**Background**

Small farms and contract sprayers treat steep, wet or narrow plots that a tractor can't enter. They want a spraying quadcopter drone that they can order from a catalogue, carry in a van and repair with ordinary parts. Most work alone, with a water bowser and several charged batteries at the edge of the field.

**Goals**

- Carry 18 L (18 kg) of liquid and spray all of it in one flight of 0.16 h on one battery.
- Deliver at least 3 L/min at 3 bar, over a swath of at least 3.5 m from 2 m above the crop.
- Keep control in gusts: with a full tank and level trim, peak lift is at least 1.5 times the weight.
- Follow the terrain and sense obstacles ahead.
- Pack without tools into a load space 1.5 m wide, 1.5 m long and 1.0 m high.
- Change the battery without tools.

**Constraints**

- 1,000 a year.
- No more than 32 kg ready to fly, with battery and without liquid.
- It takes the customers' existing pack: 44.4 V, 22 Ah, 977 Wh, 172 x 116 x 237 mm, 6.1 kg. Its plug points down at the front, and it has a latch pocket in its back.
- It takes standard flanged flat-fan spray tips.
- The liquid system holds 3.5 bar and withstands crop chemicals, including oil-based ones.
- It stands on tilled soil with a full tank at no more than 20 kPa, and survives a 2 g landing with that load.
- It works in sun, rain and spray mist, and is hosed down daily.
- Parts and assembly cost no more than EUR 3,500, without battery and charger.

**Design reasoning**

## What a full tank asks of four rotors

At the brief's limit the aircraft takes off at 32 + 18 = 50 kg, or 490 N. Peak thrust is set at 240 N for each rotor. This also gives the arms their load case: 240 N x 480 mm = 115 N m at the rear, and 106 N m at the front.

Flying for 0.16 h at a mean of 5.4 kW takes 864 Wh of the pack's 977 Wh. That leaves little room for excess mass.

## Main choices

| Choice | Taken | Rejected |
|---|---|---|
| Tank position | Ahead of the rotors' middle, battery at the tail | Centred: the filler would lie 233 mm further back, under the belly |
| Packing | Hinged arms | Unplugged arms: four heavy connectors to open in the mist each day |
| Frame plates | 1.5 mm aluminium | Carbon: lighter, but dearer against the cost limit |
| Arm tubes | Carbon, 50 x 1 | Aluminium of that size: about 0.28 kg more for the four |

The forward tank has a price. The liquid's centre is 233 mm ahead of the rotors' middle, so filling moves the centre of mass by 18/50 x 233 = 84 mm. Each front rotor then carries 490 x (0.5 + 84/1102)/2 = 141 N, where a centred tank would ask 123 N.

## Rotors and their drive

The 762 mm propellers turn on direct-drive outrunners. At 141 N a front motor needs about 5.2 N m, by proportion from an estimated 4.9 N m at 134 N. It is rated at 6 N m, and at 8.5 N m for seconds. A gearbox would add wear and gain nothing here.

Two 6001 bearings carry the shaft. The lower one takes the thrust. The upper one slides on a wave spring, so length errors don't load the balls.

Each blade pivots between two 4 mm plates of 7075. Its pull at full speed is an estimated 4.4 kN, so each plate carries 2.2 kN over 88 mm² beside the centre bore: 25 MPa. Bending from lift comes on top and is to be tested. The blade's nylon eye carries the same pull on 154 mm²: 29 MPa before notch, creep and fatigue, which are still to be worked out.

The speed controller lies on the cast pod cover, which carries off its heat.

## Folding past each other

The front arms fold back by 97° and the rear ones forward by 120°, so they cross. With upright rear hinges the tube axes would pass about 50 mm apart, and the tubes are 50 mm thick. Canting the rear hinges by 12° opens this to about 100 mm.

At peak thrust the two bushes of a rear hinge, 47 mm apart at their middles, take 240 N x 472 mm / 47 mm = 2.4 kN each. On 8 x 10 mm that is 30 MPa, at rest. The cant has a price: lift also pushes a rear arm toward folding, with 240 N x 472 mm x sin 12° = 23.6 N m. With the motor's 8.5 N m reaction, the lock hook holds 32.1/0.064 = 500 N.

A spring closes the hook, and a separate spring pin blocks it, so freeing an arm takes two actions. An eccentric bush takes out the hook's play.

Glue holds the arm tubes in their sleeves and pods, as it does the legs. Clamps that stay open would need a torque driver, at 1 N m on the sleeves and 0.6 N m on the pods, or they would overload the clamp and the tube. So the sleeve's ring is closed beyond the lever's slit, and has no clamp screws. The pod's clamp closes on solid pads, which take its screws' whole pull even under a plain key: an M4 screw yields at about 4 kN, and 4 kN/45 mm² = 89 MPa. At peak thrust a rear sleeve's bond carries 115 N m/(π x 25² x 54 mm³) = 1.1 MPa of shear, if it spreads evenly. The bond is to be tested.

## Frame, tank and feet

Two plates 75 mm apart, closed by four channels, make a shallow box. Extruded arm mounts stand between them. The rear mounts rise above the upper plate because their arms sit higher.

Two rails carry the tank at the front. A cradle passes under its middle, hung from two straps and tied to the boom at the rear. At the strap pillars, nut bars spread the pull along the channel flange. This sees an estimated 62 MPa for each g.

The legs splay by 18° to a 628 mm track. A rear foot carries 136 N at most on a flat of 108 x 80 mm: 16 kPa.

## Spraying around the feet

Six tips give 6 x 0.6 = 3.6 L/min at 3 bar and empty the tank in 5 minutes. The pump supplies 5 L/min. Pumping takes 3 bar x 3.6 L/min = 18 W, or 0.06 N m at 3,000 rpm before losses, against 0.15 N m rated.

The boom lies behind the tank, partly under the rear rotors. The tips at 272 and 452 mm from the middle stand either side of each rear foot, where a full 110° fan would wet it. They are off-centre tips that throw away from the foot. The inner fan passes it by only 2 mm, so this tip must move inward if tests show a wet foot. The outer two, at 626 mm, are full fans.

Liquid stands in the boom, so it is 316 stainless: 0.35 MPa x 12/0.5 = 8 MPa. The feed pipe above it is filled polypropylene.

## Materials and processes for 1,000 a year

| Pieces | Material | Process and what it asks |
|---|---|---|
| Plates, bulkhead, tank deck | 6061-T6 | Laser cut; flat, with clinch nuts |
| Hub plates, lock levers | 7075-T6 | Laser cut, drilled in a jig |
| Arm mounts, forks, sleeves | 6061-T6 | Sawn extrusion; one constant section |
| Channels, battery tray | 5052-H32 | Laser cut and bent |
| Pods, pod covers, leg sockets | A380 | Die cast; thin walls with draft |
| Carriers, bells | 6061-T6 | Turned |
| Blades, most tees | PA6-GF30 | Injection moulded; cored thick parts |
| Body covers | ASA | Injection moulded; draft, screw wells along the pull |
| Tank | HDPE | Rotationally moulded; round corners |
| Legs, skids, rails | 6061-T6 tube | Sawn or bent |
| Feet and soles | Foam, EPDM | Moulded |

## Bought units, leads and hoses

Motors, controllers, avionics, pump, cock, hoses and nozzle fittings are bought. One radar looks forward and one down. The satellite receiver sits in the nose, away from the heavy leads.

The speed controllers' leads run inside the arm tubes, with two slack turns that pay out at the fold. Grommets guard them at mount, fork and pod. The hoses have an FKM lining, and their bends are at least 75 mm in radius.

## Assembly and service

The frame comes first, then the arms with their finished pods, the nose, electrics and underside. Tank, legs, boom and hoses follow. The battery, tail and canopy go on next, and the propellers last.

To change the pack, the user turns the hatch latch, draws one spring pin and lifts. The pack's plug enters the rear board, which floats on rubber mounts. Four screws free the canopy. A screw in each boom end opens it for flushing.

## Against the brief

| Target | Verdict |
|---|---|
| 18 L in 0.16 h | 864 of 977 Wh on paper; to be tested |
| 3 L/min at 3 bar | Met: 3.6 |
| 3.5 m swath | 4 to 5 m estimated; to be tested |
| Lift 1.5 times weight | Not shown yet: 8.5 N m gives 8.5/4.9 x 134 = 232 N, and 232/141 = 1.6 at the front rotors, but that is under a tenth to spare on an estimated torque; thrust is to be measured before release |
| Terrain and obstacles | Radars fitted; to be tested |
| Load space | Met: 1,316 mm wide over the boom's end screws, about 1,020 long, under 900 high |
| Packing and battery without tools | Met |
| 32 kg | Met on paper: the pieces add up to about 28.7 kg, against a first estimate of 25 kg; to be weighed |
| Existing pack, standard tips | Pack: the bay is 173 x 117 mm for its 172 x 116; its scatter, and the places of plug and pocket, are to be measured on customers' packs. Tips: met, 15 mm flange in a 17.2 mm cap |
| 3.5 bar | To be tested |
| Crop chemicals | Oil-based mixes would swell EPDM, so the hoses have an FKM lining and the breather is all FKM, at a higher price; whether the lined hoses take their 75 mm bends is to be tested, and so are the other parts |
| 20 kPa on soil | Met on level ground: 16; the slope it allows is to be worked out |
| 2 g landing | About 124 MPa in the channel flange, below 5052-H32's yield of at least 160 MPa; the legs and their tees need their own sum; to be tested |
| Sun, rain, hosing | ASA skins, lapped joints and capped spare sockets; to be tested |
| EUR 3,500 | Not costed, and open until all parts and the assembly are priced; aluminium plates, shared extrusions and one sleeve for all arms serve it |

These weak spots stay open until the buyers have been asked about them:

- The filler has only about 54 mm of room above its cap, so it needs a hose or a bent spout.
- The boom doesn't fold, and sets the packed width.
- Each new arm tube needs gluing.

One more could bring the aircraft down on someone: losing one rotor means losing control. The speed controllers report each rotor's speed, and the flight controller then stops the other three within 0.3 s. It must also hold the aircraft to 7 m/s and to 10 m above the ground, and not start without a fence that keeps the whole flight 50 m from people, the user included; these limits aren't in the model yet.

That distance follows from the fall. Before the stop, three rotors at peak can add 3 x 240/28.7 x 0.3 = 7.5 m/s, which makes 14.5 m/s, and carry the aircraft about 3 m. From 10 m up it then flies at most 14.5/9.81 x √(14.5² + 2 x 9.81 x 10) = 30 m. Down a slope of 30° the ground 50 m away lies 29 m lower, and the same sum with 39 m gives 46 m, or 49 m in all. That leaves 1 m for wind and position error, so such slopes need a wider fence, whose width must be settled before release.

The aircraft can't be released before this stop, the flight limits, the peak thrust, the arm tubes' bond and the blades' eyes have passed their tests.

design.py (build123d, millimetres) builds the pieces and their assembly, and ends with product, the parts list, where each made piece names the folder of its shop programs. Part 1 of 5:

FILE: design.py
"""Agricultural spraying quadcopter, 18 L class. Millimetres and degrees; the nose points to -y."""
import math
from bisect import bisect
from collections import namedtuple
from functools import cache
from itertools import accumulate, combinations

from build123d import *


# ---- Arms: the middle of the right pod, sweep from +x, rise, length from the hinge, cant of the fold axis, fold angle, back of the mount
Arm = namedtuple("Arm", "name pod sweep rise length cant fold mount")
FRONT = Arm("Front", (590, -546, 593), -27, 2, 440, 0, 97, -80)
REAR = Arm("Rear", (498, 556, 677), 52, 5, 480, 12, 120, -112)  # canted so that it folds over the front arm
ARMS = {"front right": (FRONT, 1), "front left": (FRONT, -1), "rear left": (REAR, -1), "rear right": (REAR, 1)}
SIDES = (1, -1)
TUBE_D, TUBE_WALL, TUBE_SETBACK, TUBE_BORE = 50, 1, 1, 50.25  # the bore of sleeve and pod leaves room for the glue
CLOCK_Z, CLOCK_HOLE, SLEEVE_CLOCK_X, POD_CLOCK_X = 29, 4.2, 40, -89  # a screw through the sleeve and one through the pod, into the tube, set the rotor upright

# ---- Fold hinge; x runs out along the arm from the sleeve's inner end, the fold bolt is on -y
SLEEVE_L, SLEEVE_H, SLEEVE_BACK, SLEEVE_EAR, SLEEVE_WALL, EAR_H, SLIT = 55, 57.2, 41, 40, 2.5, 24, 8
KNUCKLE_L, KNUCKLE_SKIM, KNUCKLE_STEP = 31, 0.4, (-22, 17, 5)  # its faces are milled for the bushes, and beyond the stow catch it is milled away: y and z of the step, corner radius
RECESS_D, RECESS, RECESS_AT = 10, (24, 46, 0.7), 0.36  # the oblong recess in each slanting face: from, to, depth, and its place down the face
FOLD_PIN, FOLD_D, FOLD_SHOULDER = (8, -33), 8, 70
BUSH_D, BUSH_L, BUSH_FLANGE_D, BUSH_FLANGE = 10, 10, 15, 1
FORK_GAP, FORK_PLATE, FORK_WEB, FORK_ROOT, FORK_TIP, FORK_HALF, FORK_SKIM = 59.5, 5, 5, -19, 19, 47, 0.5
COLUMN_L = FORK_GAP - 0.1  # the spacers slide in between the cheeks; bolted up, they leave the bushes 0.2 of play
FORK_SCREWS = [(y, z) for y in (-20, 20) for z in (-20, 20)]
FORK_WINDOWS, FORK_WINDOW_D = [(-41, z) for z in (-13, 13)], 16  # lighten the web beyond the mount
CABLE_HOLE = 25
STOP_D, STOP_WALL, STOP_REACH, STOP_THROW = 10, 1.5, 18, 0.5
LEVER_PIN, LOCK_PIN, LOCK_D, LEVER_T, LEVER_SWING = (-9, 35), (12, 31), 6, 6, 70
LEVER_HUB, LEVER_BACK, LEVER_HEEL, LEVER_REST, LEVER_RAMP = 8, 10, 13, 3, 27
SAFETY_AT, STOW_REACH = (20.5, 34.5), 16  # the catches that hold the shut lever and the folded arm
# Spring latch pins: the wall that each is screwed through, and its length outside it. It is turned until its bevel faces the right way, with its nose at most a turn below the wall, and locked by a thin nut
Catch = namedtuple("Catch", "wall barrel")
CATCHES = {"Safety catch": Catch((EAR_H - SLIT) / 2, 14), "Stow catch": Catch(FORK_PLATE, 14), "Battery catch": Catch(5.5, 32)}
CATCH_D, CATCH_STROKE, CATCH_HOLE, CATCH_SETBACK, CATCH_NECK, CATCH_KEY = 4, 5, 4.3, 0.5, 4.5, 1.5
SLIT_L, SLIT_FLOOR = 28, 31  # the lever's slit reaches the tube only so far along the sleeve; beyond, a solid bridge up to this y closes the ring
ARBOR_D, JOURNAL_D, JOURNAL_L, SPRING_WIRE, SPRING_COIL, SPRING_L, SPRING_LEG = 11.5, 10, 6.5, 2, 14.6, 24, 22

# ---- Frame
PLATE, LOWER_BOTTOM, FRAME_GAP = 1.5, 538, 75
LOWER_TOP = LOWER_BOTTOM + PLATE
UPPER_BOTTOM, UPPER_TOP = LOWER_TOP + FRAME_GAP, LOWER_TOP + FRAME_GAP + PLATE
MOUNT_W, MOUNT_FACE_WALL, MOUNT_FLANGE, MOUNT_WEB, MOUNT_FILLET, MOUNT_SCREW_Y = 64, 6, 5, 2, 1.5, 25
MOUNT_WINDOW, MOUNT_WINDOW_X = 28, -49  # a lightening hole in each flange
TOWER_TOP, TOWER_FOOT, TOWER_WEB, TOWER_TIE = 126, 3, 2.5, 3  # the rear mounts' face rises above the upper plate, and a slanting web backs its top
TOWER_SHELF, TOWER_SCREW_X, TOWER_ENTRY_Z = -93, (-76, -87), 101  # the upper plate lies on a shelf behind that web, and the cables pass through it
PLATE_FRONT, PLATE_REAR, PLATE_HALF = -421, 280, 150
# Four channels close the plates into a box: ends along the length, places of the screws, middles of the windows
Channel = namedtuple("Channel", "ends screws windows")
SIDE_CHANNEL = Channel((-278, 70), (-257, -185, -104, -24, 55), (-238, -171, -104, -37, 30))
CROSS_CHANNEL, CROSS_CHANNEL_Y = Channel((-108, 108), (-100, -34, 34, 100), (-67, 0, 67)), (-330, 123)
CHANNEL_T, CHANNEL_FLANGE, CHANNEL_GAUGE, CHANNEL_WINDOW = 1, 14, 7.5, 52
NUT_BAR_W, NUT_BAR_L, NUT_BAR_T = 2 * (CHANNEL_GAUGE - 2 * CHANNEL_T), 30, 4  # its edge lies at the foot of the channel's bend
SPACERS = [(s * 101, 271) for s in SIDES]
PILLAR_AF, PILLAR_STUD = 7, 6
TRUSS_BAR, TRUSS_X, TRUSS_MIDDLE, TRUSS_SIDE, AVIONICS_HALF = 20, 140, (-330, -180, -27, 123), (-257, -104, 50), 56  # the plates' diagonals meet at these y
# x, y, width, length of the other windows in the right half and the middle of each plate
LOWER_WINDOWS = [(0, -368, 116, 48), (102, -382, 42, 52), (135, 180, 28, 36), (176, 144, 28, 28)]
UPPER_WINDOWS = [(44, -370, 64, 44), (104, -384, 34, 46)]
BRACKET_LEG, BRACKET_T, TAPPED_BRACKET_T, BRACKET_W, BRACKET_HOLE = 30, 3, 4, 16, 19
BULKHEAD_T, BULKHEAD_BRACKET_X = 1.5, 45
BULKHEAD_FRONT = PLATE_FRONT - 1.5 - BULKHEAD_T

# ---- Pod and motor; z runs up the rotor axis from the tube's axis
POD_R, POD_TOP, POD_BOTTOM, POD_WALL, POD_DECK, POD_NECK, POD_SPLIT = 61, 28, -28, 1.8, 2.5, 33, 0.5
CLAMP_L, CLAMP_WALL, CLAMP_BOSS_D, CLAMP_BOSS_H = 53, 3, 9, 13
CLAMP_SCREWS = [(-POD_R - x, y) for x in (13, 42) for y in (-31, 31)]
CLAMP_SLOT = (16, 26, 7)  # the slot in each flank of the clamp, between the screws: length, y of its back, z of its floor; it is open along the pull
GATE_PAD = 15  # a flat for the die's gate
POD_SCREW_Z, LAMP_D, LAMP_Z, LEAD_HOLE, PHASE_HOLE = -6, 14, -9, 20, (-34, 0)
COVER_T, STUB_D, STUB_L, LUG_D, LUG_L, LUG_Y, STUB_CAP_H, DRAIN_D = 1.6, 34, 43, 17, 32, 25, 9, 3
ESC, ESC_SCREW_X, ESC_BOSS_H = (70, 48, 20), 41, 5
PHASE_BLOCK, PHASE_YS, PHASE_PLUG, LOOP_Y, LAMP_PORT_X = (14, 30, 11), (-2, -11, -20), (8, 14, 6), 14, -16  # sockets on the controller, plug (across, long, pin), middle of the leads' loops
MOTOR_D, YOKE_BOTTOM, YOKE_TOP, YOKE_BORE, MAGNET_BORE, POLES = 108, 33, 77, 105, 97.2, 42
YOKE_NOTCH = (4, 2.5, 0.6)  # width, height and depth of the notches round the top of the can
STATOR_D, STATOR_H, STATOR_BORE, STATOR_Z, SLOTS = 96, 24, 36, 38, 36
CARRIER_D, CARRIER_FLANGE, CARRIER_STEP_D, CARRIER_TOP, CARRIER_PCD = 86, 3, 53, 73, 45
CARRIER_WINDOWS, CARRIER_WINDOW_D, PHASE_GROMMET = 10, 13, (14, 11.2)  # lightening holes round the flange, the first of which takes the grommet; its hole and bore
CARRIER_UNDERCUT = (32, 39, 61)  # lightens it between the bearings: diameter, from, to
SHAFT_D, BEARING_D, BEARING_W, INNER_RING_D, SHAFT_HEAD_D = 12, 28, 8, 17, 16  # bearing 6001
PRELOAD_SPRING = (27.6, 23.5, 1.5)  # outside, bore and fitted height of the wave spring under the upper bearing
BELL_RIM, BELL_CROWN, BELL_NECK_D, BELL_WINDOWS, BELL_WINDOW_D, BELL_WINDOW_R = 81, 84, 34, 6, 26, 35
HUB_Z, HUB_T, HUB_GAP, HUB_PCD, HUB_SPACER_D, HUB_END_R = 96, 4, 14, 25, 34, 14
PIVOT_R, PIVOT_D, ROOT_R, ROOT_T, BLADE_WASHER, PROP_D = 31, 12, 12.2, 12.4, 1, 762
BLADE_Z = HUB_Z + HUB_T + BLADE_WASHER + ROOT_T / 2
NECK_HALF = ROOT_R - 0.1
BLADE_FOLD = 180 - math.degrees(math.asin((HUB_SPACER_D / 2 + NECK_HALF) / PIVOT_R))
# from the pivot: station, leading edge, chord, pitch angle, thickness, and how much of the neck's full section is left
BLADE = [(0, NECK_HALF - 0.1, 2 * NECK_HALF - 0.2, 0, 10.6, 1), (12, NECK_HALF, 2 * NECK_HALF, 0, 10.6, 1), (32, 14.5, 32, 8, 8.2, 0.5), (56, 19.5, 52, 18, 5.4, 0.1), (84, 24, 70, 20, 4.2, 0),
         (130, 23, 66, 16, 4, 0), (200, 19, 54, 12, 4, 0), (275, 14, 41, 9, 4, 0), (328, 10, 30, 8, 3, 0), (PROP_D / 2 - PIVOT_R, 4, 18, 8, 1.6, 0)]
BLADE_EDGE, BLADE_CAMBER = 0.9, 0.04
FLUTE_X, FLUTE_Y, FLUTE_W, FLUTE_FLOOR = (9.5, 54), ((-7.5, -8), (0, 0.5), (7.5, 9)), 2.8, 3.6  # the thick neck is cored from above, where lift takes the pull off it
# across a section: share of the chord, the spline's parameter, and share of the thickness in the aerofoil and in the neck
BLADE_POINTS = [(0, 0, 0, 0), (0.08, 0.16, 0.9, 0.72), (0.3, 0.4, 1, 1), (0.65, 0.65, 0.82, 1), (0.92, 0.86, 0.1, 0.72), (1, 1, 0, 0)]
ROTOR_ANGLE = {"front right": 69, "front left": 126, "rear left": 88, "rear right": 35}
ROTOR_HAND = {"front right": -1, "front left": 1, "rear left": -1, "rear right": 1}  # 1 is counter-clockwise from above

# ---- Covers, drawn in the aircraft's frame; corner points and outlines are those of the right half
WALL, CANOPY_WALL, BELLY_WALL, SEAM = 1.7, 3.2, 2.2, 0.8
# y, crown height, then x and z of the ridge, the shoulder and the skirt
CANOPY_FORE = [(-475, 638, 64, 635, 134, 597, 143, 570), (-405, 681, 66, 678, 147, 635, 160, 603), (-335, 711, 67, 708, 153, 661, 170, 626), (-265, 731, 68, 728, 155, 681, 174, 644)]
CANOPY_AFT = [CANOPY_FORE[-1], (-172, 745, 71, 742, 154, 700, 175, 664), (-79, 754, 74, 751, 146, 720, 170, 685), (14, 756, 75, 753, 135, 735, 162, 701), (107, 750, 72, 747, 122, 736, 152, 706)]
SKIRT = [(-372, 622), (-300, 644), (-222, 668), (-85, 711), (45, 729), (100, 729)]  # y, z of the canopy's lower edge
WAIST, CANOPY_END = SKIRT[0][1], SKIRT[-1][0]
HOOD_EDGE = [(65, -426), (87, -460), (87, -480), (96, -480), (105, -355), (112, -230), (112, -200), (106, -45), (82, 0), (58, 52)]
HOOD_SCREWS = [(91, -345), (94, -90)]
HOOD_LAP, TAIL_LAP, COAMING_H = 5, (62, 10), 2.5  # the ledge under the hood, the lip under the canopy and the rim round the battery keep water out
SCOOP = [(54, 30, 765), (52, 112, 763), (108, 30, 738), (106, 112, 736)]
SCOOP_MOUTH, SCOOP_DEPTH, SCOOP_DRAFT = (52, 755, 760.5), 10, 1.5  # half width, floor and roof; it ends blind
CANOPY_PILLAR, TAIL_PILLARS, APRON_X, APRON_Y = 125, (105, 90), 155, (-360, -224)
CANOPY_WELLS = [(117, -435, UPPER_TOP), (72, 82, UPPER_TOP + CANOPY_PILLAR)]
WELL_D, WELL_DRAFT = 10, 1.5
NOSE = [(55, -533, 612), (62, -533, 606), (61, -533, 520), (60, -484, 642), (65, -424, 670), (84, -466, 627), (87, -424, 651), (84, -466, 530), (87, -424, 520), (70, -424, 494), (62, -490, 503)]
NOSE_PAD = [(70, -522, 596), (69, -522, 530), (83, -472, 597), (82, -472, 546), (50, -528, 598), (50, -528, 528), (50, -470, 602), (50, -470, 524)]
NOSE_EAR_X, NOSE_EAR_Z = 95, (548, 592)
WINDOW, WINDOW_Z, WINDOW_T, WINDOW_SCREW = (110, 80), 566, 2, (44, -31)
CHEEK = [(70, -469, 604), (70, -469, 534), (140, -453, 604), (140, -453, 534), (70, -456, 624), (137, -443, 624), (149, -434, 604), (149, -434, 534),
         (70, -437, 490), (126, -428, 490), (150, -415, 627), (152, -415, 534), (130, -415, 486), (70, -415, 486)]
CHEEK_IN, CHEEK_BACK, CHEEK_WELL, CHEEK_BOSS = 88, -427, (112, 516), (120, 590)
CHIN = [(126, -440, 489), (148, -440, 530), (151, -440, 640), (122, -320, 488), (158, -320, 530), (161, -320, 640)]
CHIN_OUTLINE = [(-426, 480), (-323, 480), (-323, 533), (-402, 533), (-404, WAIST - SEAM), (-426, WAIST - SEAM)]
CHIN_WELLS = [(70, -395), (70, -345)]
BELLY = [(120, -340, 488), (156, -340, 530), (160, -340, 690), (120, 150, 488), (156, 150, 530), (160, 150, 690), (102, 280, 488), (112, 290, 530), (115, 294, 690)]
BELLY_OUTLINE = [(-322, 480), (310, 480), (310, 679), (262, 679), (260, 600), (233, 590), (232, 533), (43, 533), (42, 585), (-20, 560), (-223, 560), (-224, 612), (-244, 612), (-246, 500), (-322, 500)]
BELLY_WELLS, BELLY_PORTS = [(70, -293.5), (70, -65.5), (76, 106)], [(20, -110), (20, 40)]  # screw wells and cable ports
SIDE = [(160, -224, 668), (187, -220, 667), (192, -67, 684), (191, 100, 684), (192, 100, 623), (189, -218, 587), (176, -48, 707), (174, 100, 706), (156, -85, 713),
        (136, 45, 733), (136, 100, 733), (158, -224, 558), (162, -20, 558), (162, 100, 606), (120, -228, 550), (120, -228, 690), (120, 45, 738), (120, 104, 738), (120, 104, 580), (120, -20, 545)]
SIDE_END, SIDE_SCREW_Y, SIDE_BOSS_X = 84, (-160, 0), 174
SIDE_LIP, SIDE_LIP_FALL = (158, 128), 3  # x of the top lip's edge under the canopy, front and rear
SIDE_VENT_Y, SIDE_VENT_L, SIDE_VENT_Z = (28, 54), 20, (719, 721.5)
SIDE_BEAD, SIDE_BEAD_R, SIDE_BEAD_Z = (185, -210), 8, (598, 657)  # the upright rib along the front edge
# y and z of the sunk panel on the shoulder and of the groove along the flank
SIDE_PANELS, SIDE_PANEL_DEPTH = ([(-60, 688), (76, 688), (76, 702), (-44, 702)], [(-70, 619), (76, 622), (76, 625), (-70, 622)]), 1
TAIL = [(186, 80, 676), (175, 80, 705), (136, 80, 731), (96, 80, 741), (192, 168, 676), (187, 174, 694), (122, 190, 725), (94, 278, 722), (118, 298, 676), (108, 292, 706)]
TAIL_RIM, TAIL_WELLS = 682, [(117, 122, UPPER_TOP + TAIL_PILLARS[0]), (112, 226, UPPER_TOP + TAIL_PILLARS[1])]
# A sheet wall behind each rear mount closes the bay from the side cover to the belly: x and y of its corners and the height of its top there, under the tail cover
SPLASH = [(188, 85.5, 681), (182.2, 107.6, 681), (121.5, 155, 724), (121.5, 259.5, 703)]
SPLASH_T, SPLASH_BEND, SPLASH_KNEE, SPLASH_LEADS = 0.6, 1, (10, 699), (27, 650)  # the knee of its top edge and the grommet: how far along the middle leg, and how high
SPLASH_FEET, SPLASH_FOOT, SPLASH_GAUGE, SPLASH_RELIEF = {1: 27, 2: 48}, (16, 14), 8, (1, 2)  # the middle of a foot along each long leg; its width and reach; the slots beside it
HATCH = [(102, 106, 715), (102, 285, 714), (76, 112, 753), (76, 205, 749), (84, 264, 738), (99, 110, 740), (99, 215, 737)]
HATCH_SEAM, HATCH_GAP, HATCH_REST, HATCH_SWING = (0, 278, 722), 1.5, 0.05, 130  # its rear face runs on into the tail's, and a butt hinge lies across the two
HINGE_L, HINGE_LEAF, HINGE_T, HINGE_KNUCKLE, HINGE_SCREW = 80, 16, 1.2, 5, (28, 11)
LATCH_Y, LATCH_D, LATCH_SCREW_X, LATCH_GRIP, LATCH_CAM = 128, 20, 17, 15.4, (6, 18, 2.5)  # quarter-turn latch
HATCH_PAD, HATCH_PAD_Y = (50, 24, 19.3), 172  # the pad keeps the battery from rattling

# ---- Landing gear
SKID_X, SKID_Z, SKID_D, LEG_D, GEAR_WALL, BENT_WALL, SPLAY = 314, 47, 35, 30, 1, 1.2, 18
Leg = namedtuple("Leg", "y rake")
FRONT_LEG, REAR_LEG = Leg(-283, 0), Leg(160, 8)
SOCKET_L, SOCKET_SEAT, SOCKET_FLANGE, SOCKET_SCREW, SOCKET_WALL, SOCKET_BORE = 66, 14, 6, (13, 26), 2, 30.5  # the leg is bonded in
SOCKET_RIB, SOCKET_LOCK_Z = (20, 8), 54  # a screw through the rib into the leg pins it as well: the rib's height from the axis and its width
TEE_WALL, TEE_BOSS_D, TEE_SLIT, TUBE_NUT_L, TEE_SLEEVE_D, TEE_DRAW = 2.5, 13, 2, 16, 8, 0.1
TEE_COLLAR = (9, 0.8)  # length and height of the collars on the front skid tees
BRACE_Z, BRACE_CORNER, LEG_SLEEVE_Z, LEG_SLEEVE_L = 172, 70, 192, 52
FOOT_L, FOOT_W, FOOT_HEELS, FOOT_SOCKET, SOLE_T = 190, 80, (-408, 176), (70, 134), 1.2
SOLE_UNDERSIDE, SOLE_LINE = [(0, 0), (108, 0), (FOOT_L, 52)], [(-5, 21), (140, 28), (FOOT_L + 5, 61)]
FOOT_PLAN, HEEL_TOP = [(FOOT_W / 2, 0), (FOOT_W / 2, 138), (30, FOOT_L)], 40
FOOT_HUMP = [(10, 44, 70, 198), (50, 41, 80, 194), (74, 36, 85, 166), (90, 29, 90, 140)]  # z, half width, rear, front
RAIL_D, RAIL_Y, RAIL_Z, RAIL_START, RAIL_CORNER, RAIL_BEND = 25, -456, 341, 86, 184, 75
LUG_HALF, LUG_W, LUG_H, TANK_STUB_D, COLLAR_D, COLLAR_L = 68, 44, 46, 26, 32, 34
CRADLE_D, CRADLE_WALL, CRADLE_X, CRADLE_Y, CRADLE_Z, CRADLE_BEND = 12, 1.5, 127, -232, 172, 30  # its cross bar lies under the middle of the liquid
STRAP_Y, STRAP_T, STRAP_FOOT, STRAP_FILLET = SIDE_CHANNEL.screws[1], 8, 7, 30  # cut from plate, and stiff enough to stand clear of the tank
STRAP_KNEES = [(164, 242, 10), (176, 300, 11), (176, 378, 11)]  # x and z of its inner edge, and its width there
CHANNEL_X = SKID_X - (LOWER_BOTTOM - SKID_Z) * math.tan(math.radians(SPLAY)) - SOCKET_SCREW[0]  # in line with the front sockets' inner screws

# ---- Tank: height, half width, front, rear
TANK = [(178, 96, -266, -150), (198, 126, -332, -46), (228, 152, -380, 24), (275, 168, -402, 50), (341, 174, -412, 56), (394, 169, -406, 51)]
TANK_WALL, TANK_FULLNESS, TANK_SHOULDER_R, TANK_WIDEST_Y = 2.4, (6.5, 3.8), 26, -220
NICHE_W, NICHE_Y, NICHE_R = 210, -135, 50  # the rear is hollowed, which leaves 18 L under the filler neck
TANK_FLOOR, LIQUID_MIDDLE = TANK[0][0], (-228, 292)
NECK_Y, NECK_D, NECK_TOP, NECK_MOUTH, CAP_D, CAP_H, CAP_WALL = -396, 88, 402, 81, 96, 30, 3
FILLER_D, FILLER_PITCH, FILLER_L, FILLER_BORE, FILLER_PILOT = 90, 3, 24, 76, 3  # thread M90 x 3
GASKET_D, GASKET_SHEET, GASKET_T = 91.6, 3, 2.5  # thickness free and squeezed
CAP_GROOVE = (91.4, 6)  # the gasket snaps in behind the thread, into its relief groove
DECK_Z, DECK_T, DECK_HALF, DECK_Y, HUMP_TOP = 421, 2, 149, (-272, -88), 446
TANK_PAD, TANK_PAD_Y, TANK_GAP = (100, 14, 10), -261, 7  # foam under the deck takes up the moulding's 2.4 mm of scatter
DECK_PILLARS = [(s * CHANNEL_X, y) for s in SIDES for y in SIDE_CHANNEL.screws[1:3]]
OUTLET_AT, FLOAT_AT, TANK_PORT_D = (0, -176), (-42, -204), 20
BREATHER_AT, BREATHER_D = (-24, -305), 12
SHOULDER_RISE, SHOULDER_RISE_AT, SHOULDER_RISE_TOP, RINSE_AT, RINSE_D = (18, 36), (127, -58), 416, (123, -20), 8
PUMP_AT, PUMP_FEET, PUMP_AXIS_H = (76, -180), [(x, y) for x in (-34, 34) for y in (22, 51)], 29
FLOW_METER_AT, TERRAIN_RADAR_AT, SENSOR_SCREW, STRAINER_Y = (88, 45), (0, 108), 18, 150

# ---- Boom
BOOM_Y, BOOM_Z, BOOM_HALF, BOOM_D, PIPE_Z, PIPE_D, PIPE_WALL, PIPE_HALF = 290, 222, 640, 25, 264, 22, 1.5, 572
BOOM_WALL = 0.5  # the liquid stands in boom and pipe, so they are of stainless steel and filled polypropylene
STRUT_D, STRUT_BEND, STRUT_X, NOZZLE_X, CLIP_X, FEED_X, INLET_X = 20, 60, 215, (272, 452, 626), 422, 594, 188
CLIP_W, FEED_SLEEVE_D, FEED_SLEEVE, FEED_PORT_D, FEED_SEAT, NOZZLE_HOLE = 30, 34, (556, 611), 14, 22, 5
BOOM_SLEEVE_D, BOOM_SLEEVE_L = 30, 30  # a rubber bumper inboard of each pipe clip
TIP_Z, TIP_D, TIP_FLATS, TIP_L, PLUG_L = -76, 15, 8, 14, 10  # standard flanged spray tip, from the top of its flange
BAYONET_D, BAYONET_LUG, BAYONET_Z, NOZZLE_CAP_D, NOZZLE_GASKET = 17, (5, 10.4, 3), -67, 24, 2
# The two nozzles beside each rear foot have off-centre tips that throw away from it: name, and the way along the boom that it throws
NOZZLE_TIPS = (("Off-centre tip", -1), ("Off-centre tip", 1), ("Nozzle tip", 1))
HOSE_D, BARB_D, BARB_L = 18, 12, 16
GUARD_D, GUARD_FROM, GUARD_L = 21, 520, 100  # a sleeve on the suction hose where it passes the leg, measured from the strainer's end

# ---- Electrics
BATTERY, BATTERY_Y, BATTERY_Z, BATTERY_PLAY = (172, 116, 237), 203, 494, 0.5
GUIDE_T, GUIDE_W, GUIDE_TOP, TRAY_T, TRAY_FLANGE, TRAY_WINDOW = 6, 16, 622, 1.5, 22, 48
# Flared sheet guides fore and aft of the pack: width, and the places of screws and windows along it
EndGuide = namedtuple("EndGuide", "width screws windows")
FRONT_GUIDE, REAR_GUIDE, FRONT_GUIDE_X = EndGuide(24, (-6, 6), ()), EndGuide(214, tuple(x for x, _ in SPACERS), (-78, -32, 32, 78)), 73
END_GUIDE_H, END_GUIDE_FOOT, END_GUIDE_FLARE, END_GUIDE_WINDOW, BATTERY_CATCH_Z = 80, 16, (4.5, 12), 40, 654
BATTERY_LIFT = 1.5  # the catch's pocket reaches so far under the pin, as tray, frame, guide and pack scatter by 0.6 together
BOARD, BOARD_T, BOARD_SPACER, BOARD_HOLE = (116, 84), 2, 8, (52, 36)
BOARD_Y = {"rear": 100, "front": -250}
SOCKETS = {"inlet": (0, 32), "right": (36, 8), "left": (-36, 8), "link": (0, -30), "aux right": (36, -24), "aux left": (-36, -24)}
SOCKET_KIND = {"inlet": "Inlet", "right": "Motor", "left": "Motor", "link": "Inlet", "aux right": "Aux", "aux left": "Aux"}
POSTS = {"Inlet": (18, 8), "Motor": (13, 4.8), "Aux": (5, 2)}  # pitch and hole of the sockets' solder posts
BOARD_Z = UPPER_TOP + BOARD_SPACER
# place on the upper plate, then width, length, height
AVIONICS = {"Flight controller": ((0, -40), (54, 72, 17)), "Power module": ((-48, -152), (34, 54, 15)), "Radio receiver": ((48, -152), (46, 62, 18)),
            "CAN hub": ((-56, -40), (36, 60, 14)), "Spray controller": ((56, -40), (44, 44, 16)),
            "Satellite receiver": ((0, -468), (40, 40, 16))}  # its compass lies on a tongue in the nose, far from the heavy leads
TONGUE_ROOT = 34  # half width


# ======== Shapes that many pieces use
X, Y, Z = Vector(1, 0, 0), Vector(0, 1, 0), Vector(0, 0, 1)
LOW = (Align.CENTER, Align.CENTER, Align.MIN)
CUT, KEEP = Mode.SUBTRACT, Mode.INTERSECT
Clinch = namedtuple("Clinch", "hole d height")
CLINCH = {3: Clinch(4.2, 6.3, 1.5), 4: Clinch(5.4, 7.9, 2), 6: Clinch(8.7, 11, 4)}  # self-clinching nuts
PITCH = {3: 0.5, 4: 0.7, 5: 0.8, 6: 1, 8: 1.25, 10: 1.5, 12: 1.75}
Drill = namedtuple("Drill", "at along d depth tap thread ream sink", defaults=(0, 0, 0, 0))


def sin(angle):
    return math.sin(math.radians(angle))


def cos(angle):
    return math.cos(math.radians(angle))


def tan(angle):
    return math.tan(math.radians(angle))


def point(place, x=0, y=0, z=0):
    return (place * Pos(x, y, z)).position


def way(place, x=0, y=0, z=1):
    return point(place, x, y, z) - place.position


def facing(at, z, x=None):
    """A place at a point, with its z along a direction."""
    return Plane(Vector(at), x_dir=x, z_dir=Vector(z)).location


def flipped(v, side):
    v = Vector(v)
    return Vector(side * v.X, v.Y, v.Z)


def ring(pcd, count, start=45):
    return [(pcd / 2 * cos(start + k * 360 / count), pcd / 2 * sin(start + k * 360 / count)) for k in range(count)]


def rod(start, end, d, d_end=None):
    start, end = Vector(start), Vector(end)
    plane, length = Plane(start, z_dir=end - start), (end - start).length
    return Solid.make_cone(d / 2, d_end / 2, length, plane) if d_end else Solid.make_cylinder(d / 2, length, plane)


def brick(x0, x1, y0, y1, z0, z1):
    return Solid.make_box(abs(x1 - x0), abs(y1 - y0), abs(z1 - z0), Plane((min(x0, x1), min(y0, y1), min(z0, z1))))


def prism(outline, plane, start, end):
    """An outline on a plane, drawn out from start to end along the plane's normal."""
    face = Face(Wire.make_polygon([plane.from_local_coords((u, v, start)) for u, v in outline]))
    return Solid.extrude(face, plane.z_dir * (end - start))


def both_halves(half):
    return [*half, *((-x, y) for x, y in reversed(half))]


def grown(outline, by):
    """A closed outline with every side moved outward."""
    turn = math.copysign(1, sum(a[0] * b[1] - a[1] * b[0] for a, b in zip(outline, outline[1:] + outline[:1])))
    moved = []
    for before, here, after in zip(outline[-1:] + outline[:-1], outline, outline[1:] + outline[:1]):
        n, m = ((Vector(b) - Vector(a)).normalized().cross(Z) * turn for a, b in ((before, here), (here, after)))
        moved.append(tuple(Vector(here) + (n + m) * (by / (1 + n.dot(m))))[:2])
    return moved


def turned(profile):
    """A solid of revolution about z from its half section (radius, z)."""
    with BuildPart() as part:
        with BuildSketch(Plane.XZ):
            Polygon(*grown(list(profile), 0), align=None)
        revolve(axis=Axis.Z)
    return part.part


def tube(d, bore, z0, z1):
    return turned([(bore / 2, z0), (d / 2, z0), (d / 2, z1), (bore / 2, z1)])


def tapped(at, along, size, thread, depth=None):
    return Drill(Vector(at), Vector(along), round(size - PITCH[size], 1), depth or thread + 3 * PITCH[size], size, thread)


def tapped_through(at, along, size, thickness):
    return tapped(at, along, size, thickness + 2 * PITCH[size], thickness + 4 * PITCH[size])


def drilled(holes):
    """What a list of drilled, reamed and tapped holes takes away, with the drill's point."""
    cuts = []
    for hole in holes:
        r, lead = (hole.ream or hole.d) / 2, 1
        thread = [(hole.tap / 2, -lead), (hole.tap / 2, hole.thread), (r, hole.thread)] if hole.tap else [(r, -lead)]
        if hole.sink:
            thread = [(hole.sink / 2 + lead, -lead), (r, hole.sink / 2 - r)]
        cuts.append(facing(hole.at, hole.along) * turned([(0, -lead), *thread, (r, hole.depth), (0, hole.depth + 0.6 * r)]))
    return cuts


def facets(corners, mirrored=True, merge=4):
    """The flat faces that span a set of corner points; faces within a few degrees of a larger one become part of it."""
    points = [Vector(p) for p in corners] + [flipped(p, -1) for p in corners if mirrored]
    middle, found = sum(points, Vector()) / len(points), []
    plain = [tuple(p) for p in points]
    for a, b, c in combinations(points, 3):
        normal = (b - a).cross(c - a)
        if normal.length > 1:
            unit = normal.normalized() * math.copysign(1, normal.dot(a - middle))
            (i, j, k), height = tuple(unit), unit.dot(a)
            if all(i * x + j * y + k * z < height + 1e-6 for x, y, z in plain):
                found.append((round(normal.length, 3), unit, a))
    planes = []
    for _, unit, a in sorted(found, key=lambda f: (-f[0], round(abs(f[1].X), 6), round(f[1].Y, 6), round(f[1].Z, 6))):
        if all(unit.dot(p.z_dir) < cos(merge) for p in planes):
            planes.append(Plane(a, z_dir=unit))
    return planes


def faceted(planes, inset=0.0):
    """A block with every facet sliced off it, inset below the outer skin."""
    block = brick(-400, 400, -800, 600, 300, 1000)
    for plane in planes:
        block = block.split(plane.offset(-inset), Keep.BOTTOM)
    return block


def well(seat, pull, depth):
    """Outside and inside of a screw well that rises from its seat along the pull, and the screw's hole."""
    seat, pull = Vector(seat), Vector(pull)
    flare = 2 * depth * tan(WELL_DRAFT)
    outside = rod(seat, seat + pull * depth, WELL_D + 4, WELL_D + 4 + flare)
    inside = rod(seat + pull * WALL, seat + pull * (depth + WALL), WELL_D, WELL_D + flare)
    return outside, inside, rod(seat - pull, seat + pull * (WALL + 1), 5.2)


def along(points, thickness, radius):
    """The section of a bent strip from the corner points of its middle line."""
    points = [Vector(p) for p in points]
    normals = [(b - a).normalized().cross(Z) for a, b in zip(points, points[1:])]
    mitres = [normals[0], *((n + m) / (1 + n.dot(m)) for n, m in zip(normals, normals[1:])), normals[-1]]
    with BuildSketch() as strip:
        with BuildLine():
            for s in SIDES:
                radii = [radius + thickness * (s * n.cross(m).Z > 0) for n, m in zip(normals, normals[1:])]
                FilletPolyline(*(p + m * (s * thickness / 2) for p, m in zip(points, mitres)), radius=radii)
            for k in (0, -1):
                Line(points[k] + mitres[k] * (thickness / 2), points[k] - mitres[k] * (thickness / 2))
        make_face()
    return strip.sketch


def bent_tube(points, radius, d, wall):
    with BuildPart() as bent:
        with BuildLine() as path:
            FilletPolyline(*points, radius=radius)
        with BuildSketch(Plane(points[0], z_dir=Vector(points[1]) - Vector(points[0]))):
            Circle(d / 2)
            Circle(d / 2 - wall, mode=CUT)
        sweep(path=path.wire())
    return bent.part


def sawn_tube(d, wall, length, holes=()):
    with BuildPart() as sawn:
        with BuildSketch():
            Circle(d / 2)
            Circle(d / 2 - wall, mode=CUT)
        extrude(amount=length)
        if holes:
            add(drilled(holes), mode=CUT)
    return sawn.part


def across(middle, direction, d, hole):
    """A hole drilled right through a tube of diameter d that lies along z."""
    direction = Vector(direction).normalized()
    reach = d / 2 / math.hypot(direction.X, direction.Y)
    return Drill(Vector(middle) - direction * reach, direction, hole, round(2 * reach + 2))


# ---- Smooth bodies through rows of sections
def section(x, y0, y1, z0, z1, n, mid, slope, side):
    """The outline across X at x: y0 to y1 wide at height mid, z0 to z1 high. n: 2 an ellipse, 3 full, 6 nearly square; (above, below) if they differ. Both halves lean in from mid by slope, the draft."""
    y, half, edges = (y0 + y1) / 2, (y1 - y0) / 2, []
    for high, power in zip((z1 - mid, z0 - mid), n if isinstance(n, tuple) else (n, n)):
        if abs(high) < 1e-6:
            edges.append(Edge.make_line((x, y1, mid), (x, y0, mid)))
            continue
        lean = min(slope * abs(high), 0.6 * half)
        turns = [k * math.pi / 400 for k in range(401)]
        rise = [abs(math.sin(t)) ** (2 / power) if 0 < k < 400 else 0 for k, t in enumerate(turns)]
        fine = [Vector(x, y + (half - lean * r) * math.copysign(abs(math.cos(t)) ** (2 / power), math.cos(t)), mid + high * r) for t, r in zip(turns, rise)]
        run = [0, *accumulate((b - a).length for a, b in zip(fine, fine[1:]))]
        spots = [(bisect(run, s := run[-1] * k / 12) - 1, s) for k in range(1, 12)]
        points = [fine[0], *(fine[i] + (fine[i + 1] - fine[i]) * ((s - run[i]) / (run[i + 1] - run[i])) for i, s in spots), fine[-1]]
        ways = [Vector(0, -lean, way * high).normalized() * (run[-1] / 12) for way in (1, -1)]
        edges.append(Edge.make_spline(points, ways, parameters=list(range(13)), scale=False))
    return Wire([edges[side < 0], Edge.make_line((x, y0, mid), (x, y1, mid))] if side else edges)


def rounded(s, depth, how):
    """Rows that close the end s over depth: a "dome", a barrel about "y" or "z" (which narrows at its tip, for draft), or "flat" with an edge of that radius."""
    x, y0, y1, z0, z1, n, mid = s
    y, out = (y0 + y1) / 2, []
    for f in (0.12, 0.2, 0.3, 0.4, 0.5, 0.6, 0.7, 0.8, 0.87, 0.93, 0.97, 0.99, 1):
        fy, fz = {"dome": (f, f), "y": (1, f), "z": (f, 1 - (1 - f) ** 4 * 1.3), "flat": (1, 1)}[how]
        edge = abs(depth) * (1 - f) * (how == "flat")
        out.append((x + depth * (1 - math.sqrt(1 - f * f)), y + (y0 - y) * fy + edge, y + (y1 - y) * fy - edge, mid + (z0 - mid) * fz + edge, mid + (z1 - mid) * fz - edge, n, mid))
    return out


def even(rows):
    """Rows at even steps, on curves that pass through the given ones and never overshoot them: a loft through uneven sections bulges."""
    flat = [(*r[:5], *(r[5] if isinstance(r[5], tuple) else (r[5], r[5])), r[6]) for r in rows]
    steps = [math.hypot(b[0] - a[0], max(abs(v - u) for u, v in zip(a[1:5], b[1:5]))) for a, b in zip(flat, flat[1:])]
    rates = [[(v - u) / h for u, v in zip(a, b)] for a, b, h in zip(flat, flat[1:], steps)]
    slopes = [rates[0], *([2 * p * q / (p + q) if p * q > 0 else 0 for p, q in zip(a, b)] for a, b in zip(rates, rates[1:])), rates[-1]]
    out, count = [], min(max(round(sum(steps) / 15), 20), 40)
    for i in range(count):
        s, k = i * sum(steps) / (count - 1), 0
        while k < len(steps) - 1 and s > steps[k]:
            s, k = s - steps[k], k + 1
        t, h = s / steps[k], steps[k]
        r = [(1 + 2 * t) * (1 - t) ** 2 * a + t * (1 - t) ** 2 * h * p + t * t * (3 - 2 * t) * b + t * t * (t - 1) * h * q for a, b, p, q in zip(flat[k], flat[k + 1], slopes[k], slopes[k + 1])]
        out.append((*r[:5], (r[5], r[6]), r[7]))
    return out


def laid(rows, wall, start, end, past):
    rows = [(*r[:5], r[5] if len(r) > 5 else 2.5, r[6] if len(r) > 6 else (r[3] + r[4]) / 2) for r in rows]
    if wall:
        slope = lambda k, i: (rows[min(k + 1, len(rows) - 1)][i] - rows[max(k - 1, 0)][i]) / (rows[min(k + 1, len(rows) - 1)][0] - rows[max(k - 1, 0)][0])
        rows = [(r[0], *(r[i] + wall * math.hypot(1, slope(k, i)) * (1 if i % 2 else -1) for i in range(1, 5)), *r[5:]) for k, r in enumerate(rows)]
    for way, how in ((1, start), (-1, end)):
        first, rest = (rows[0], rows[1:]) if way > 0 else (rows[-1], rows[-2::-1])
        first = (first[0] + way * (wall if how else -past * bool(wall)), *first[1:])
        rows = ((rounded(first, way * max(how[0] - wall, 1), how[1]) if how else [first]) + rest)[::way]
    return even(rows)


def body(rows, wall=0.0, start=None, end=None, side=0, past=1.0, draft=1.5, at=Plane.XY):
    """A smooth solid along X through rows (x, y0, y1, z0, z1, n, mid); n and mid may be left off; mid = z0 (a flat bottom) is for solid bodies with square or dome ends only.
    start, end: (depth, "dome", "y", "z" or "flat") closes that end inside the first or last x, round or with an edge radius, and the next row lies further in than depth; None cuts it square and leaves it open.
    With wall: the room inside, which runs past an open end. side: 1 or -1 gives only what lies above or below mid; a room then reaches 1 past it, so that a half shell is the one less the other. at: where X, Y and Z lie."""
    rows = [(*r[:6], r[6] - side * bool(wall)) for r in laid(rows, wall, start, end, past)]
    near = [(rows[max(k - 1, 0)], rows[min(k + 1, len(rows) - 1)]) for k in range(len(rows))]
    steep = [min(math.hypot(1, max(abs(b[1] - a[1]), abs(b[2] - a[2])) / (b[0] - a[0])), 4) for a, b in near]
    return Solid.make_loft([at * section(*r, math.tan(math.radians(draft)) * s, side) for r, s in zip(rows, steep)])


# ======== Covers
def canopy_section(row, before, after, inset):
    """One cross section of the canopy, inset square to its skin and closed well below the skirt."""
    line = lambda r: [Vector(0, r[0], r[1]), *(Vector(r[k], r[0], r[k + 1]) for k in (2, 4, 6))]
    here, runs = line(row), [b - a for a, b in zip(line(before), line(after))]
    here.append(here[-1] + (here[-1] - here[-2]) * 1.5)
    here.pop(-2)
    sides = []
    for k in range(3):
        across = (here[k + 1] - here[k]).normalized()
        flat, true = across.cross(Y), across.cross(runs[k] + runs[k + 1]).normalized()
        sides.append((flat, flat.dot(here[k]) - inset / flat.dot(true)))
    half = []
    for (n, a), (m, b) in zip(sides, sides[1:]):
        det = n.X * m.Z - n.Z * m.X
        half.append(((a * m.Z - b * n.Z) / det, (n.X * b - m.X * a) / det))
    (n, a), (m, b) = sides[0], sides[-1]
    skirt = (b - m.Z * here[-1].Z) / m.X
    half += [(skirt, here[-1].Z), (skirt + 4, 450)]
    return Wire.make_polygon([(x, row[0], z) for x, z in [(0, a / n.Z), *both_halves(half)]])


@cache
def canopy_body(inset=0.0):
    """The canopy's dome: two lofts that meet in the crease over the front arms."""
    rows = CANOPY_FORE + CANOPY_AFT[1:]
    wires = [canopy_section(row, rows[max(k - 1, 0)], rows[min(k + 1, len(rows) - 1)], inset) for k, row in enumerate(rows)]
    crease = len(CANOPY_FORE)
    return Solid.make_loft(wires[:crease]).fuse(Solid.make_loft(wires[crease - 1:]))


def scoop_body(inset=0.0):
    return faceted([p for p in facets(SCOOP) if p.z_dir.Z > 0.1], inset) & brick(-112, 112, SCOOP[0][1] + inset, SCOOP[1][1], 700, 800)


def scooped(inset=0.0):
    return canopy_body(inset).fuse(scoop_body(inset))


def scoop_back():
    """The wall that hangs from the scoop's roof, and closes it over the tail cover."""
    section = [(CANOPY_END - 1.4 + x, z) for x, z in both_halves([(0.8, 730), (1.3, 770)])]
    return (prism(section, Plane.YZ, -120, 120) & scooped(CANOPY_WALL / 2)) - upper_body(TAIL, -SEAM)


def scoop_front(gap):
    """The hood's rear end, drawn up through the scoop with draft."""
    outline = grown(both_halves(HOOD_EDGE[-2:]), gap)
    return Solid.extrude_taper(Face(Wire.make_polygon([(x, y, 745) for x, y in outline])), Z * 25, -SCOOP_DRAFT)


def scoop_mouth(wall=0.0, start=HOOD_EDGE[-1][1] - 1):
    """The blind pocket in the scoop's front or, with a wall, what stands round it."""
    (half, floor, roof), end = SCOOP_MOUTH, HOOD_EDGE[-1][1] + SCOOP_DEPTH
    if wall:
        return Solid.extrude_taper(Pos(0, end - SCOOP_DEPTH, floor - 10) * Face.make_rect(2 * (half + wall), 2 * (SCOOP_DEPTH + wall)), Z * 25, -SCOOP_DRAFT)
    return Solid.extrude_taper(Plane((0, end, (floor + roof) / 2), X, -Y) * Face.make_rect(2 * half, roof - floor), Y * (start - end), -SCOOP_DRAFT)


def canopy_room():
    return canopy_body(CANOPY_WALL).fuse(scoop_body(CANOPY_WALL) - scoop_front(SEAM + WALL) - scoop_mouth(WALL))


def canopy_height(x, y, inset=0.0):
    return max(p.Z for p, _ in canopy_body(inset).find_intersection_points(Axis((x, y, 0), Z)))


def above_skirt():
    return prism([(-490, WAIST), *SKIRT, (CANOPY_END, 800), (-490, 800)], Plane.YZ, -250, 250)


def hood_plan(gap=0.0):
    return prism(grown(both_halves(HOOD_EDGE), gap), Plane.XY, 600, 800)


@cache
def hood_seats():
    """Where the hood's bosses stand on the canopy's tabs."""
    return [Vector(s * x, y, round(canopy_height(x, y) - 12)) for s in SIDES for x, y in HOOD_SCREWS]


def canopy_wells():
    return [well((s * x, y, z), Z, 40) for s in SIDES for x, y, z in CANOPY_WELLS]


def hood_tab(seat, z0, z1):
    side = math.copysign(1, seat.X)
    return brick(seat.X - side * 6, seat.X + side * 32, seat.Y - 6, seat.Y + 6, z0, z1)


@cache
def make_hood():
    """The middle panel over the avionics; it is screwed to the canopy from below, and comes off with it."""
    with BuildPart() as hood:
        add(canopy_body())
        add(canopy_body(WALL), mode=CUT)
        add(above_skirt(), mode=KEEP)
        add(hood_plan(), mode=KEEP)
        for seat in hood_seats():  # bosses
            add(rod(seat, seat + Z * 20, 6.4, 7.1) & canopy_body(WALL / 2))
            add(rod(seat, seat + Z * 8.5, 2.4, 2.2), mode=CUT)
    return hood.part


@cache
def make_canopy():
    """The flanks round the hood, with a ledge under its edge, joined at the rear by the scoop."""
    opening = grown(both_halves([(HOOD_EDGE[3][0], -500), *HOOD_EDGE[3:]]), -HOOD_LAP)
    with BuildPart() as canopy:
        add(scooped())
        add(canopy_room(), mode=CUT)
        add(above_skirt(), mode=KEEP)
        add(scoop_back())
        add(hood_plan(SEAM).fuse(scoop_front(SEAM - 0.2)) - canopy_body(WALL + 0.2), mode=CUT)
        add([prism(opening, Plane.XY, 600, 800), scoop_mouth()], mode=CUT)
        for seat in hood_seats():  # tabs for the hood
            add(hood_tab(seat, seat.Z - 2, seat.Z + 12) & canopy_body(WALL / 2) & hood_plan(SEAM + 2.4))
            add([hood_plan(SEAM) & hood_tab(seat, seat.Z, 800), rod(seat - Z * 3, seat + Z, 3.4)], mode=CUT)
        for s in SIDES:  # aprons that close the gap over and behind the front arms
            foot = Pos(s * APRON_X, sum(APRON_Y) / 2, UPPER_TOP + 1) * Face.make_rect(1.2, APRON_Y[1] - APRON_Y[0] - 3)
            apron = Solid.extrude_taper(foot, Z * 80, -0.6)
            add(apron & canopy_body(WALL / 2))
        for outside, inside, hole in canopy_wells():
            add(outside & scooped(WALL / 2))
            add([inside, hole], mode=CUT)
    return canopy.part


def nose_body(inset=0.0):
    forward = lambda corners: [p for p in facets(corners) if p.z_dir.Y < -0.02]
    sides = [Plane((0, NOSE[0][1], 0), z_dir=-Y), *(p for p in forward(NOSE) if p.z_dir.Y > -0.99)]
    flanks = [p for p in sides if abs(p.z_dir.X) > 0.99]
    return faceted(sides, inset).fuse(faceted(forward(NOSE_PAD) + flanks, inset) & brick(-100, 100, -600, NOSE_PAD[2][1] + 20, 450, 700))


def window_seats():
    return [Vector(x, NOSE[0][1], WINDOW_Z + z) for x, z in mirrored([WINDOW_SCREW])]

@cache
def make_nose():
    front = NOSE[0][1]
    with BuildPart() as nose:
        add(nose_body())
        add(nose_body(WALL), mode=CUT)
        add(brick(-120, 120, front - 1, BULKHEAD_FRONT, 450, 700), mode=KEEP)
        add(hood_plan(SEAM) & above_skirt(), mode=CUT)
        with BuildSketch(Plane.XZ.offset(-front + 1)):
            with Locations((0, WINDOW_Z)):
                RectangleRounded(WINDOW[0] - 14, WINDOW[1] - 14, 4)
                with Locations(*mirrored([WINDOW_SCREW])):
                    Circle(7, mode=CUT)
        extrude(amount=-WALL - 2, mode=CUT)
        for seat in window_seats():
            add(rod(seat + Y, seat + Y * 9, 6.8, 6.4))
            add(rod(seat, seat + Y * 9, 2.2, 2.4), mode=CUT)
        for s in SIDES:  # ears behind the cheeks
            ear = brick(s * 70, s * (NOSE_EAR_X + 7), BULKHEAD_FRONT - WALL, BULKHEAD_FRONT, NOSE_EAR_Z[0] - 8, NOSE_EAR_Z[1] + 8)
            add(ear - nose_body(WALL / 2))
            add([rod((s * NOSE_EAR_X, BULKHEAD_FRONT - 5, z), (s * NOSE_EAR_X, BULKHEAD_FRONT + 1, z), 4.5) for z in NOSE_EAR_Z], mode=CUT)
    return nose.part


@cache
def make_radar_window():
    with BuildPart() as window:
        with BuildSketch():
            RectangleRounded(*WINDOW, 4)
            with Locations((0, -24)):
                RectangleRounded(42, 9, 2, mode=CUT)  # the camera looks through it
            with Locations(*mirrored([WINDOW_SCREW])):
                Circle(1.7, mode=CUT)
        extrude(amount=WINDOW_T)
    return window.part


def cheek_body(inset=0.0):
    return faceted([p for p in facets(CHEEK, False) if p.z_dir.Y < -0.02], inset)


def cheek_well():
    return well((CHEEK_WELL[0], BULKHEAD_FRONT, CHEEK_WELL[1]), -Y, 45)


@cache
def make_cheek(side=1):
    if side < 0:
        return mirror(make_cheek(), Plane.YZ)
    seat = Vector(CHEEK_BOSS[0], BULKHEAD_FRONT, CHEEK_BOSS[1])
    outside, inside, hole = cheek_well()
    with BuildPart() as cheek:
        add(cheek_body())
        add(cheek_body(WALL), mode=CUT)
        add(brick(CHEEK_IN, 200, -500, CHEEK_BACK, 450, WAIST - SEAM), mode=KEEP)
        add(outside & cheek_body(WALL / 2))
        add([inside, hole], mode=CUT)
        add(rod(seat, seat - Y * 40, 6.4, 7.4) & cheek_body(WALL / 2))  # boss
        add(rod(seat, seat - Y * 27, 2.4, 2), mode=CUT)
    return cheek.part


def under_body(corners, inset=0.0):
    return faceted([p for p in facets(corners) if p.z_dir.Z < -0.01], inset)


def under_wells(places):
    return [well((s * x, y, LOWER_BOTTOM), -Z, 55) for s in SIDES for x, y in places]


@cache
def make_chin():
    with BuildPart() as chin:
        add(under_body(CHIN))
        add(under_body(CHIN, WALL), mode=CUT)
        add(prism(CHIN_OUTLINE, Plane.YZ, -250, 250), mode=KEEP)
        for outside, inside, hole in under_wells(CHIN_WELLS):
            add(outside & under_body(CHIN, WALL / 2))
            add([inside, hole], mode=CUT)
    return chin.part


def sensor_screws():
    (fx, fy), (rx, ry) = FLOW_METER_AT, TERRAIN_RADAR_AT
    return [(fx, fy + s * SENSOR_SCREW) for s in SIDES] + [(rx + s * SENSOR_SCREW, ry) for s in SIDES]


def belly_holes():
    return [Drill(Vector(0, BELLY[-1][1] + 1, BATTERY_CATCH_Z), -Y, 9, BELLY_WALL + 4)]  # for the battery's catch


@cache
def make_belly(machined=True):
    with BuildPart() as belly:
        add(under_body(BELLY))
        add(under_body(BELLY, BELLY_WALL), mode=CUT)
        add(prism(BELLY_OUTLINE, Plane.YZ, -250, 250), mode=KEEP)
        for s in SIDES:  # notches for the leg sockets
            add(brick(s * 122, s * 200, -330, -246, 480, 540), mode=CUT)
            add(brick(s * 122, s * 200, 42, 132, 480, 540), mode=CUT)
        for outside, inside, hole in under_wells(BELLY_WELLS):
            add(outside & under_body(BELLY, WALL / 2))
            add([inside, hole], mode=CUT)
        add([rod((x, y, 480), (x, y, 530), 12) for x, y in DECK_PILLARS], mode=CUT)
        add([rod((x, y, 480), (x, y, 500), 4.5) for x, y in sensor_screws()], mode=CUT)
        add([rod((x, y, 480), (x, y, 500), LEAD_HOLE) for x, y in BELLY_PORTS], mode=CUT)
        if machined:
            add(drilled(belly_holes()), mode=CUT)
    return belly.part


def on_side_lip(y, z):
    front = SKIRT[2][0]
    return Vector(SIDE_LIP[0] + (SIDE_LIP[1] - SIDE_LIP[0]) * (y - front) / (SIDE_END - front), y, z - SEAM)


def side_rim():
    """The upright plane in which the side cover ends toward the aircraft's middle."""
    front, rear = on_side_lip(SKIRT[2][0], 0), on_side_lip(SIDE_END, 0)
    return Plane(front, z_dir=(rear - front).cross(Z))


def side_body(inset=0.0):
    edge = [on_side_lip(*corner) for corner in SKIRT[2:]]
    lips = [Plane(a, z_dir=Vector(1, 0, -tan(SIDE_LIP_FALL)).cross(b - a)) for a, b in zip(edge, edge[1:])]
    with BuildPart() as bead:
        add(rod(*((*SIDE_BEAD, z + s * (SIDE_BEAD_R - inset)) for z, s in zip(SIDE_BEAD_Z, (-1, 1))), 2 * (SIDE_BEAD_R - inset)))
        fillet(bead.edges().filter_by(GeomType.CIRCLE), SIDE_BEAD_R - inset - 1)
        split(bisect_by=Plane.YZ.offset(SIDE_BEAD[0]))
    skin = [p for p in facets(SIDE, False) if p.z_dir.X > 0.02] + lips
    with BuildPart() as side:
        add([faceted(skin, inset), bead.part])
        for outline in SIDE_PANELS:
            add(prism(grown(outline, inset), Plane.YZ, 160, 200) - faceted(skin, inset + SIDE_PANEL_DEPTH), mode=CUT)
    return side.part


def side_seats():
    return [Vector(SIDE_BOSS_X, y, UPPER_TOP + BRACKET_HOLE) for y in SIDE_SCREW_Y]


@cache
def make_side_cover(side=1):
    if side < 0:
        return mirror(make_side_cover(), Plane.YZ)
    outline = [(-232, 561), (-20, 561), (42, 586), (SIDE_END, 604), (SIDE_END, 800), (-232, 800)]
    with BuildPart() as cover:
        add(side_body())
        add(side_body(WALL), mode=CUT)
        add(prism(outline, Plane.YZ, 125, 250), mode=KEEP)
        split(bisect_by=side_rim())
        for seat in side_seats():  # bosses
            add(rod(seat, seat + X * 20, 6.4, 7.1) & side_body(WALL / 2))
            add(rod(seat, seat + X * 20, 2.4, 2) & side_body(1.6), mode=CUT)
        add([brick(125, 200, y, y + SIDE_VENT_L, *SIDE_VENT_Z) for y in SIDE_VENT_Y], mode=CUT)
    return cover.part


def upper_body(corners, inset=0.0):
    return faceted([p for p in facets(corners) if p.z_dir.Z > 0.02], inset)


def hatch_hinge_frame():
    """On the seam, z out of the two faces, y down the tail."""
    return facing(HATCH_SEAM, X.cross(Vector(0, *HATCH[4][1:]) - Vector(0, *HATCH[1][1:])) * -1, X)


def under_hatch_roof(y):
    roof = max(facets(HATCH), key=lambda p: p.z_dir.Z).offset(-WALL)
    return facing(roof.intersect(Axis((0, y, 0), Z)), roof.z_dir, X)


def hinge_screws(leaf):
    """The seats on the tail's leaf (1) or the hatch's (-1)."""
    return [hatch_hinge_frame() * Pos(s * HINGE_SCREW[0], leaf * HINGE_SCREW[1], HINGE_T) for s in SIDES]


def latch_screws():
    return [under_hatch_roof(LATCH_Y) * Pos(s * LATCH_SCREW_X, 0, WALL) for s in SIDES]


def tail_holes():
    return [Drill(point(at, z=-HINGE_T), -way(at), 3.4, WALL + 1) for at in hinge_screws(1)]


def hatch_holes():
    latch = under_hatch_roof(LATCH_Y)
    return [*(Drill(point(at, z=-HINGE_T), -way(at), 3.4, WALL + 1) for at in hinge_screws(-1)), *(Drill(at.position, -way(at), 3.4, WALL + 1) for at in latch_screws()),
            Drill(point(latch, z=WALL), -way(latch), LATCH_D, WALL + 1)]


def battery_way(wall=0.0):
    """The opening in the tail cover, with a notch for the pack's plug."""
    half, near, far = BATTERY[0] / 2 + 2, BATTERY_Y - BATTERY[1] / 2 - 2, BATTERY_Y + BATTERY[1] / 2 + 2
    return prism(grown(both_halves([(26, near - 27), (26, near), (half, near), (half, far)]), wall), Plane.XY, 700, 800)


def tail_notch():
    """Where the canopy's rear corners lie; between them the tail cover's lip runs on under it."""
    (half, lap), low = TAIL_LAP, SKIRT[-1][1] - SEAM
    return brick(-250, 250, 0, CANOPY_END + SEAM, low, 800) - brick(-half, half, CANOPY_END - lap, 200, low, 800)


def tail_wells():
    return [well((s * x, y, z), Z, 30) for s in SIDES for x, y, z in TAIL_WELLS]


@cache
def make_tail_cover(machined=True):
    with BuildPart() as tail:
        add(upper_body(TAIL))
        add(battery_way(1.5) & upper_body(TAIL, -COAMING_H) & brick(-100, 100, 0, BATTERY_Y + BATTERY[1] / 2 - 8, 700, 800))
        add(upper_body(TAIL, WALL), mode=CUT)
        add(brick(-250, 250, SIDE_END + SEAM, 310, TAIL_RIM, 800), mode=KEEP)
        add(tail_notch(), mode=CUT)
        for outside, inside, hole in tail_wells():
            add(outside & upper_body(TAIL, WALL / 2))
            add([inside, hole], mode=CUT)
        add(battery_way(), mode=CUT)
        if machined:
            add(drilled(tail_holes()), mode=CUT)
    return tail.part


@cache
def make_battery_hatch(machined=True):
    with BuildPart() as hatch:
        add(upper_body(HATCH))
        add(upper_body(HATCH, WALL), mode=CUT)
        add(brick(-120, 120, 90, HATCH_SEAM[1] - HATCH_GAP, 712, 800), mode=KEEP)
        add(upper_body(TAIL, -HATCH_REST), mode=CUT)
        if machined:
            add(drilled(hatch_holes()), mode=CUT)
    return hatch.part


# ======== Tank
def tank_body(wall=0.0):
    rows = [(z, -half, half, front, rear, TANK_FULLNESS, TANK_WIDEST_Y) for z, half, front, rear in TANK]
    with BuildPart() as tank:
        add(body(rows, wall, past=0, draft=0, at=Plane((0, 0, 0), x_dir=Z, z_dir=Y)))
        if wall:
            split(bisect_by=Plane.XY.offset(TANK[-1][0] - wall), keep=Keep.BOTTOM)
        fillet(tank.faces().sort_by(Axis.Z)[-1].edges(), TANK_SHOULDER_R - wall)
    return tank.part


def boss_on_tank(half, y0, y1, top, lean, wall):
    """A flat-topped rise with leaning sides and rounded edges."""
    inward = wall * (1 - sin(lean)) / cos(lean)
    with BuildPart() as rise:
        with BuildSketch(Plane.XY.offset(top - wall)):
            with Locations((0, (y0 + y1) / 2)):
                RectangleRounded(2 * (half - inward), y1 - y0 - 2 * inward, 20 - inward)
        extrude(amount=378 + wall - top, taper=-lean)
        fillet(rise.faces().sort_by(Axis.Z)[-1].edges(), 14 - wall)
    return rise.part


def shoulder_rise(wall):
    with BuildPart() as rise:
        with BuildSketch(Plane.XY.offset(SHOULDER_RISE_TOP - wall)):
            RectangleRounded(SHOULDER_RISE[0] - 2 * wall, SHOULDER_RISE[1] - 2 * wall, 7 - wall)
        extrude(amount=TANK[-1][0] - SHOULDER_RISE_TOP - 6, taper=-5)
        fillet(rise.faces().sort_by(Axis.Z)[-1].edges(), 5 - wall)
    return rise.part


@cache
def tank_skin(wall=0.0):
    """The tank's outside or, with its wall, its inside."""
    with BuildPart() as lug:
        with Locations((0, RAIL_Y + 25, RAIL_Z)):
            Box(2 * (LUG_HALF - wall), LUG_W + 50 - 2 * wall, LUG_H - 2 * wall)
        fillet(lug.edges().filter_by(Axis.X), 18 - wall)
        fillet(lug.faces().filter_by(Axis.X).edges(), 6 - wall)
    with BuildPart() as skin:
        add(tank_body(wall))
        if wall:
            split(bisect_by=Plane.XY.offset(TANK_FLOOR + wall))
        with BuildSketch(Plane.XY.offset(TANK_FLOOR - 10)):
            with Locations((0, NICHE_Y + 150)):
                RectangleRounded(NICHE_W + 2 * wall, 300 + 2 * wall, NICHE_R + wall)
        extrude(amount=240, mode=CUT)
        fillet(skin.edges(Select.NEW), 8 - wall)
        rises = boss_on_tank(70, DECK_Y[0] - 20, NICHE_Y - 30, DECK_Z - TANK_GAP, 25, wall) + boss_on_tank(54, DECK_Y[0] - 54, DECK_Y[0] - 12, HUMP_TOP, 21, wall)
        for feature in (rises, lug.part, rod((0, NECK_Y, RAIL_Z + 5 + wall), (0, NECK_Y, NECK_TOP - wall), NECK_D - 2 * wall)):
            add(feature)
            fillet(skin.edges(Select.NEW), 2 + wall)
        for s in SIDES:
            add(Pos(s * SHOULDER_RISE_AT[0], SHOULDER_RISE_AT[1]) * shoulder_rise(wall))
            fillet(skin.edges(Select.NEW), 1.5 + wall)
        add(rod((-RAIL_START + 2 + wall, RAIL_Y, RAIL_Z), (RAIL_START - 2 - wall, RAIL_Y, RAIL_Z), TANK_STUB_D - 2 * wall))
        if wall:
            fillet(skin.edges(Select.NEW), wall)
            fillet([e for e in skin.edges() if abs(e.center().Z - NECK_TOP + wall) < 0.01 or abs(e.center().X) > RAIL_START - 3 - wall and e.center().Y < RAIL_Y + 20], 1.5)
    return skin.part
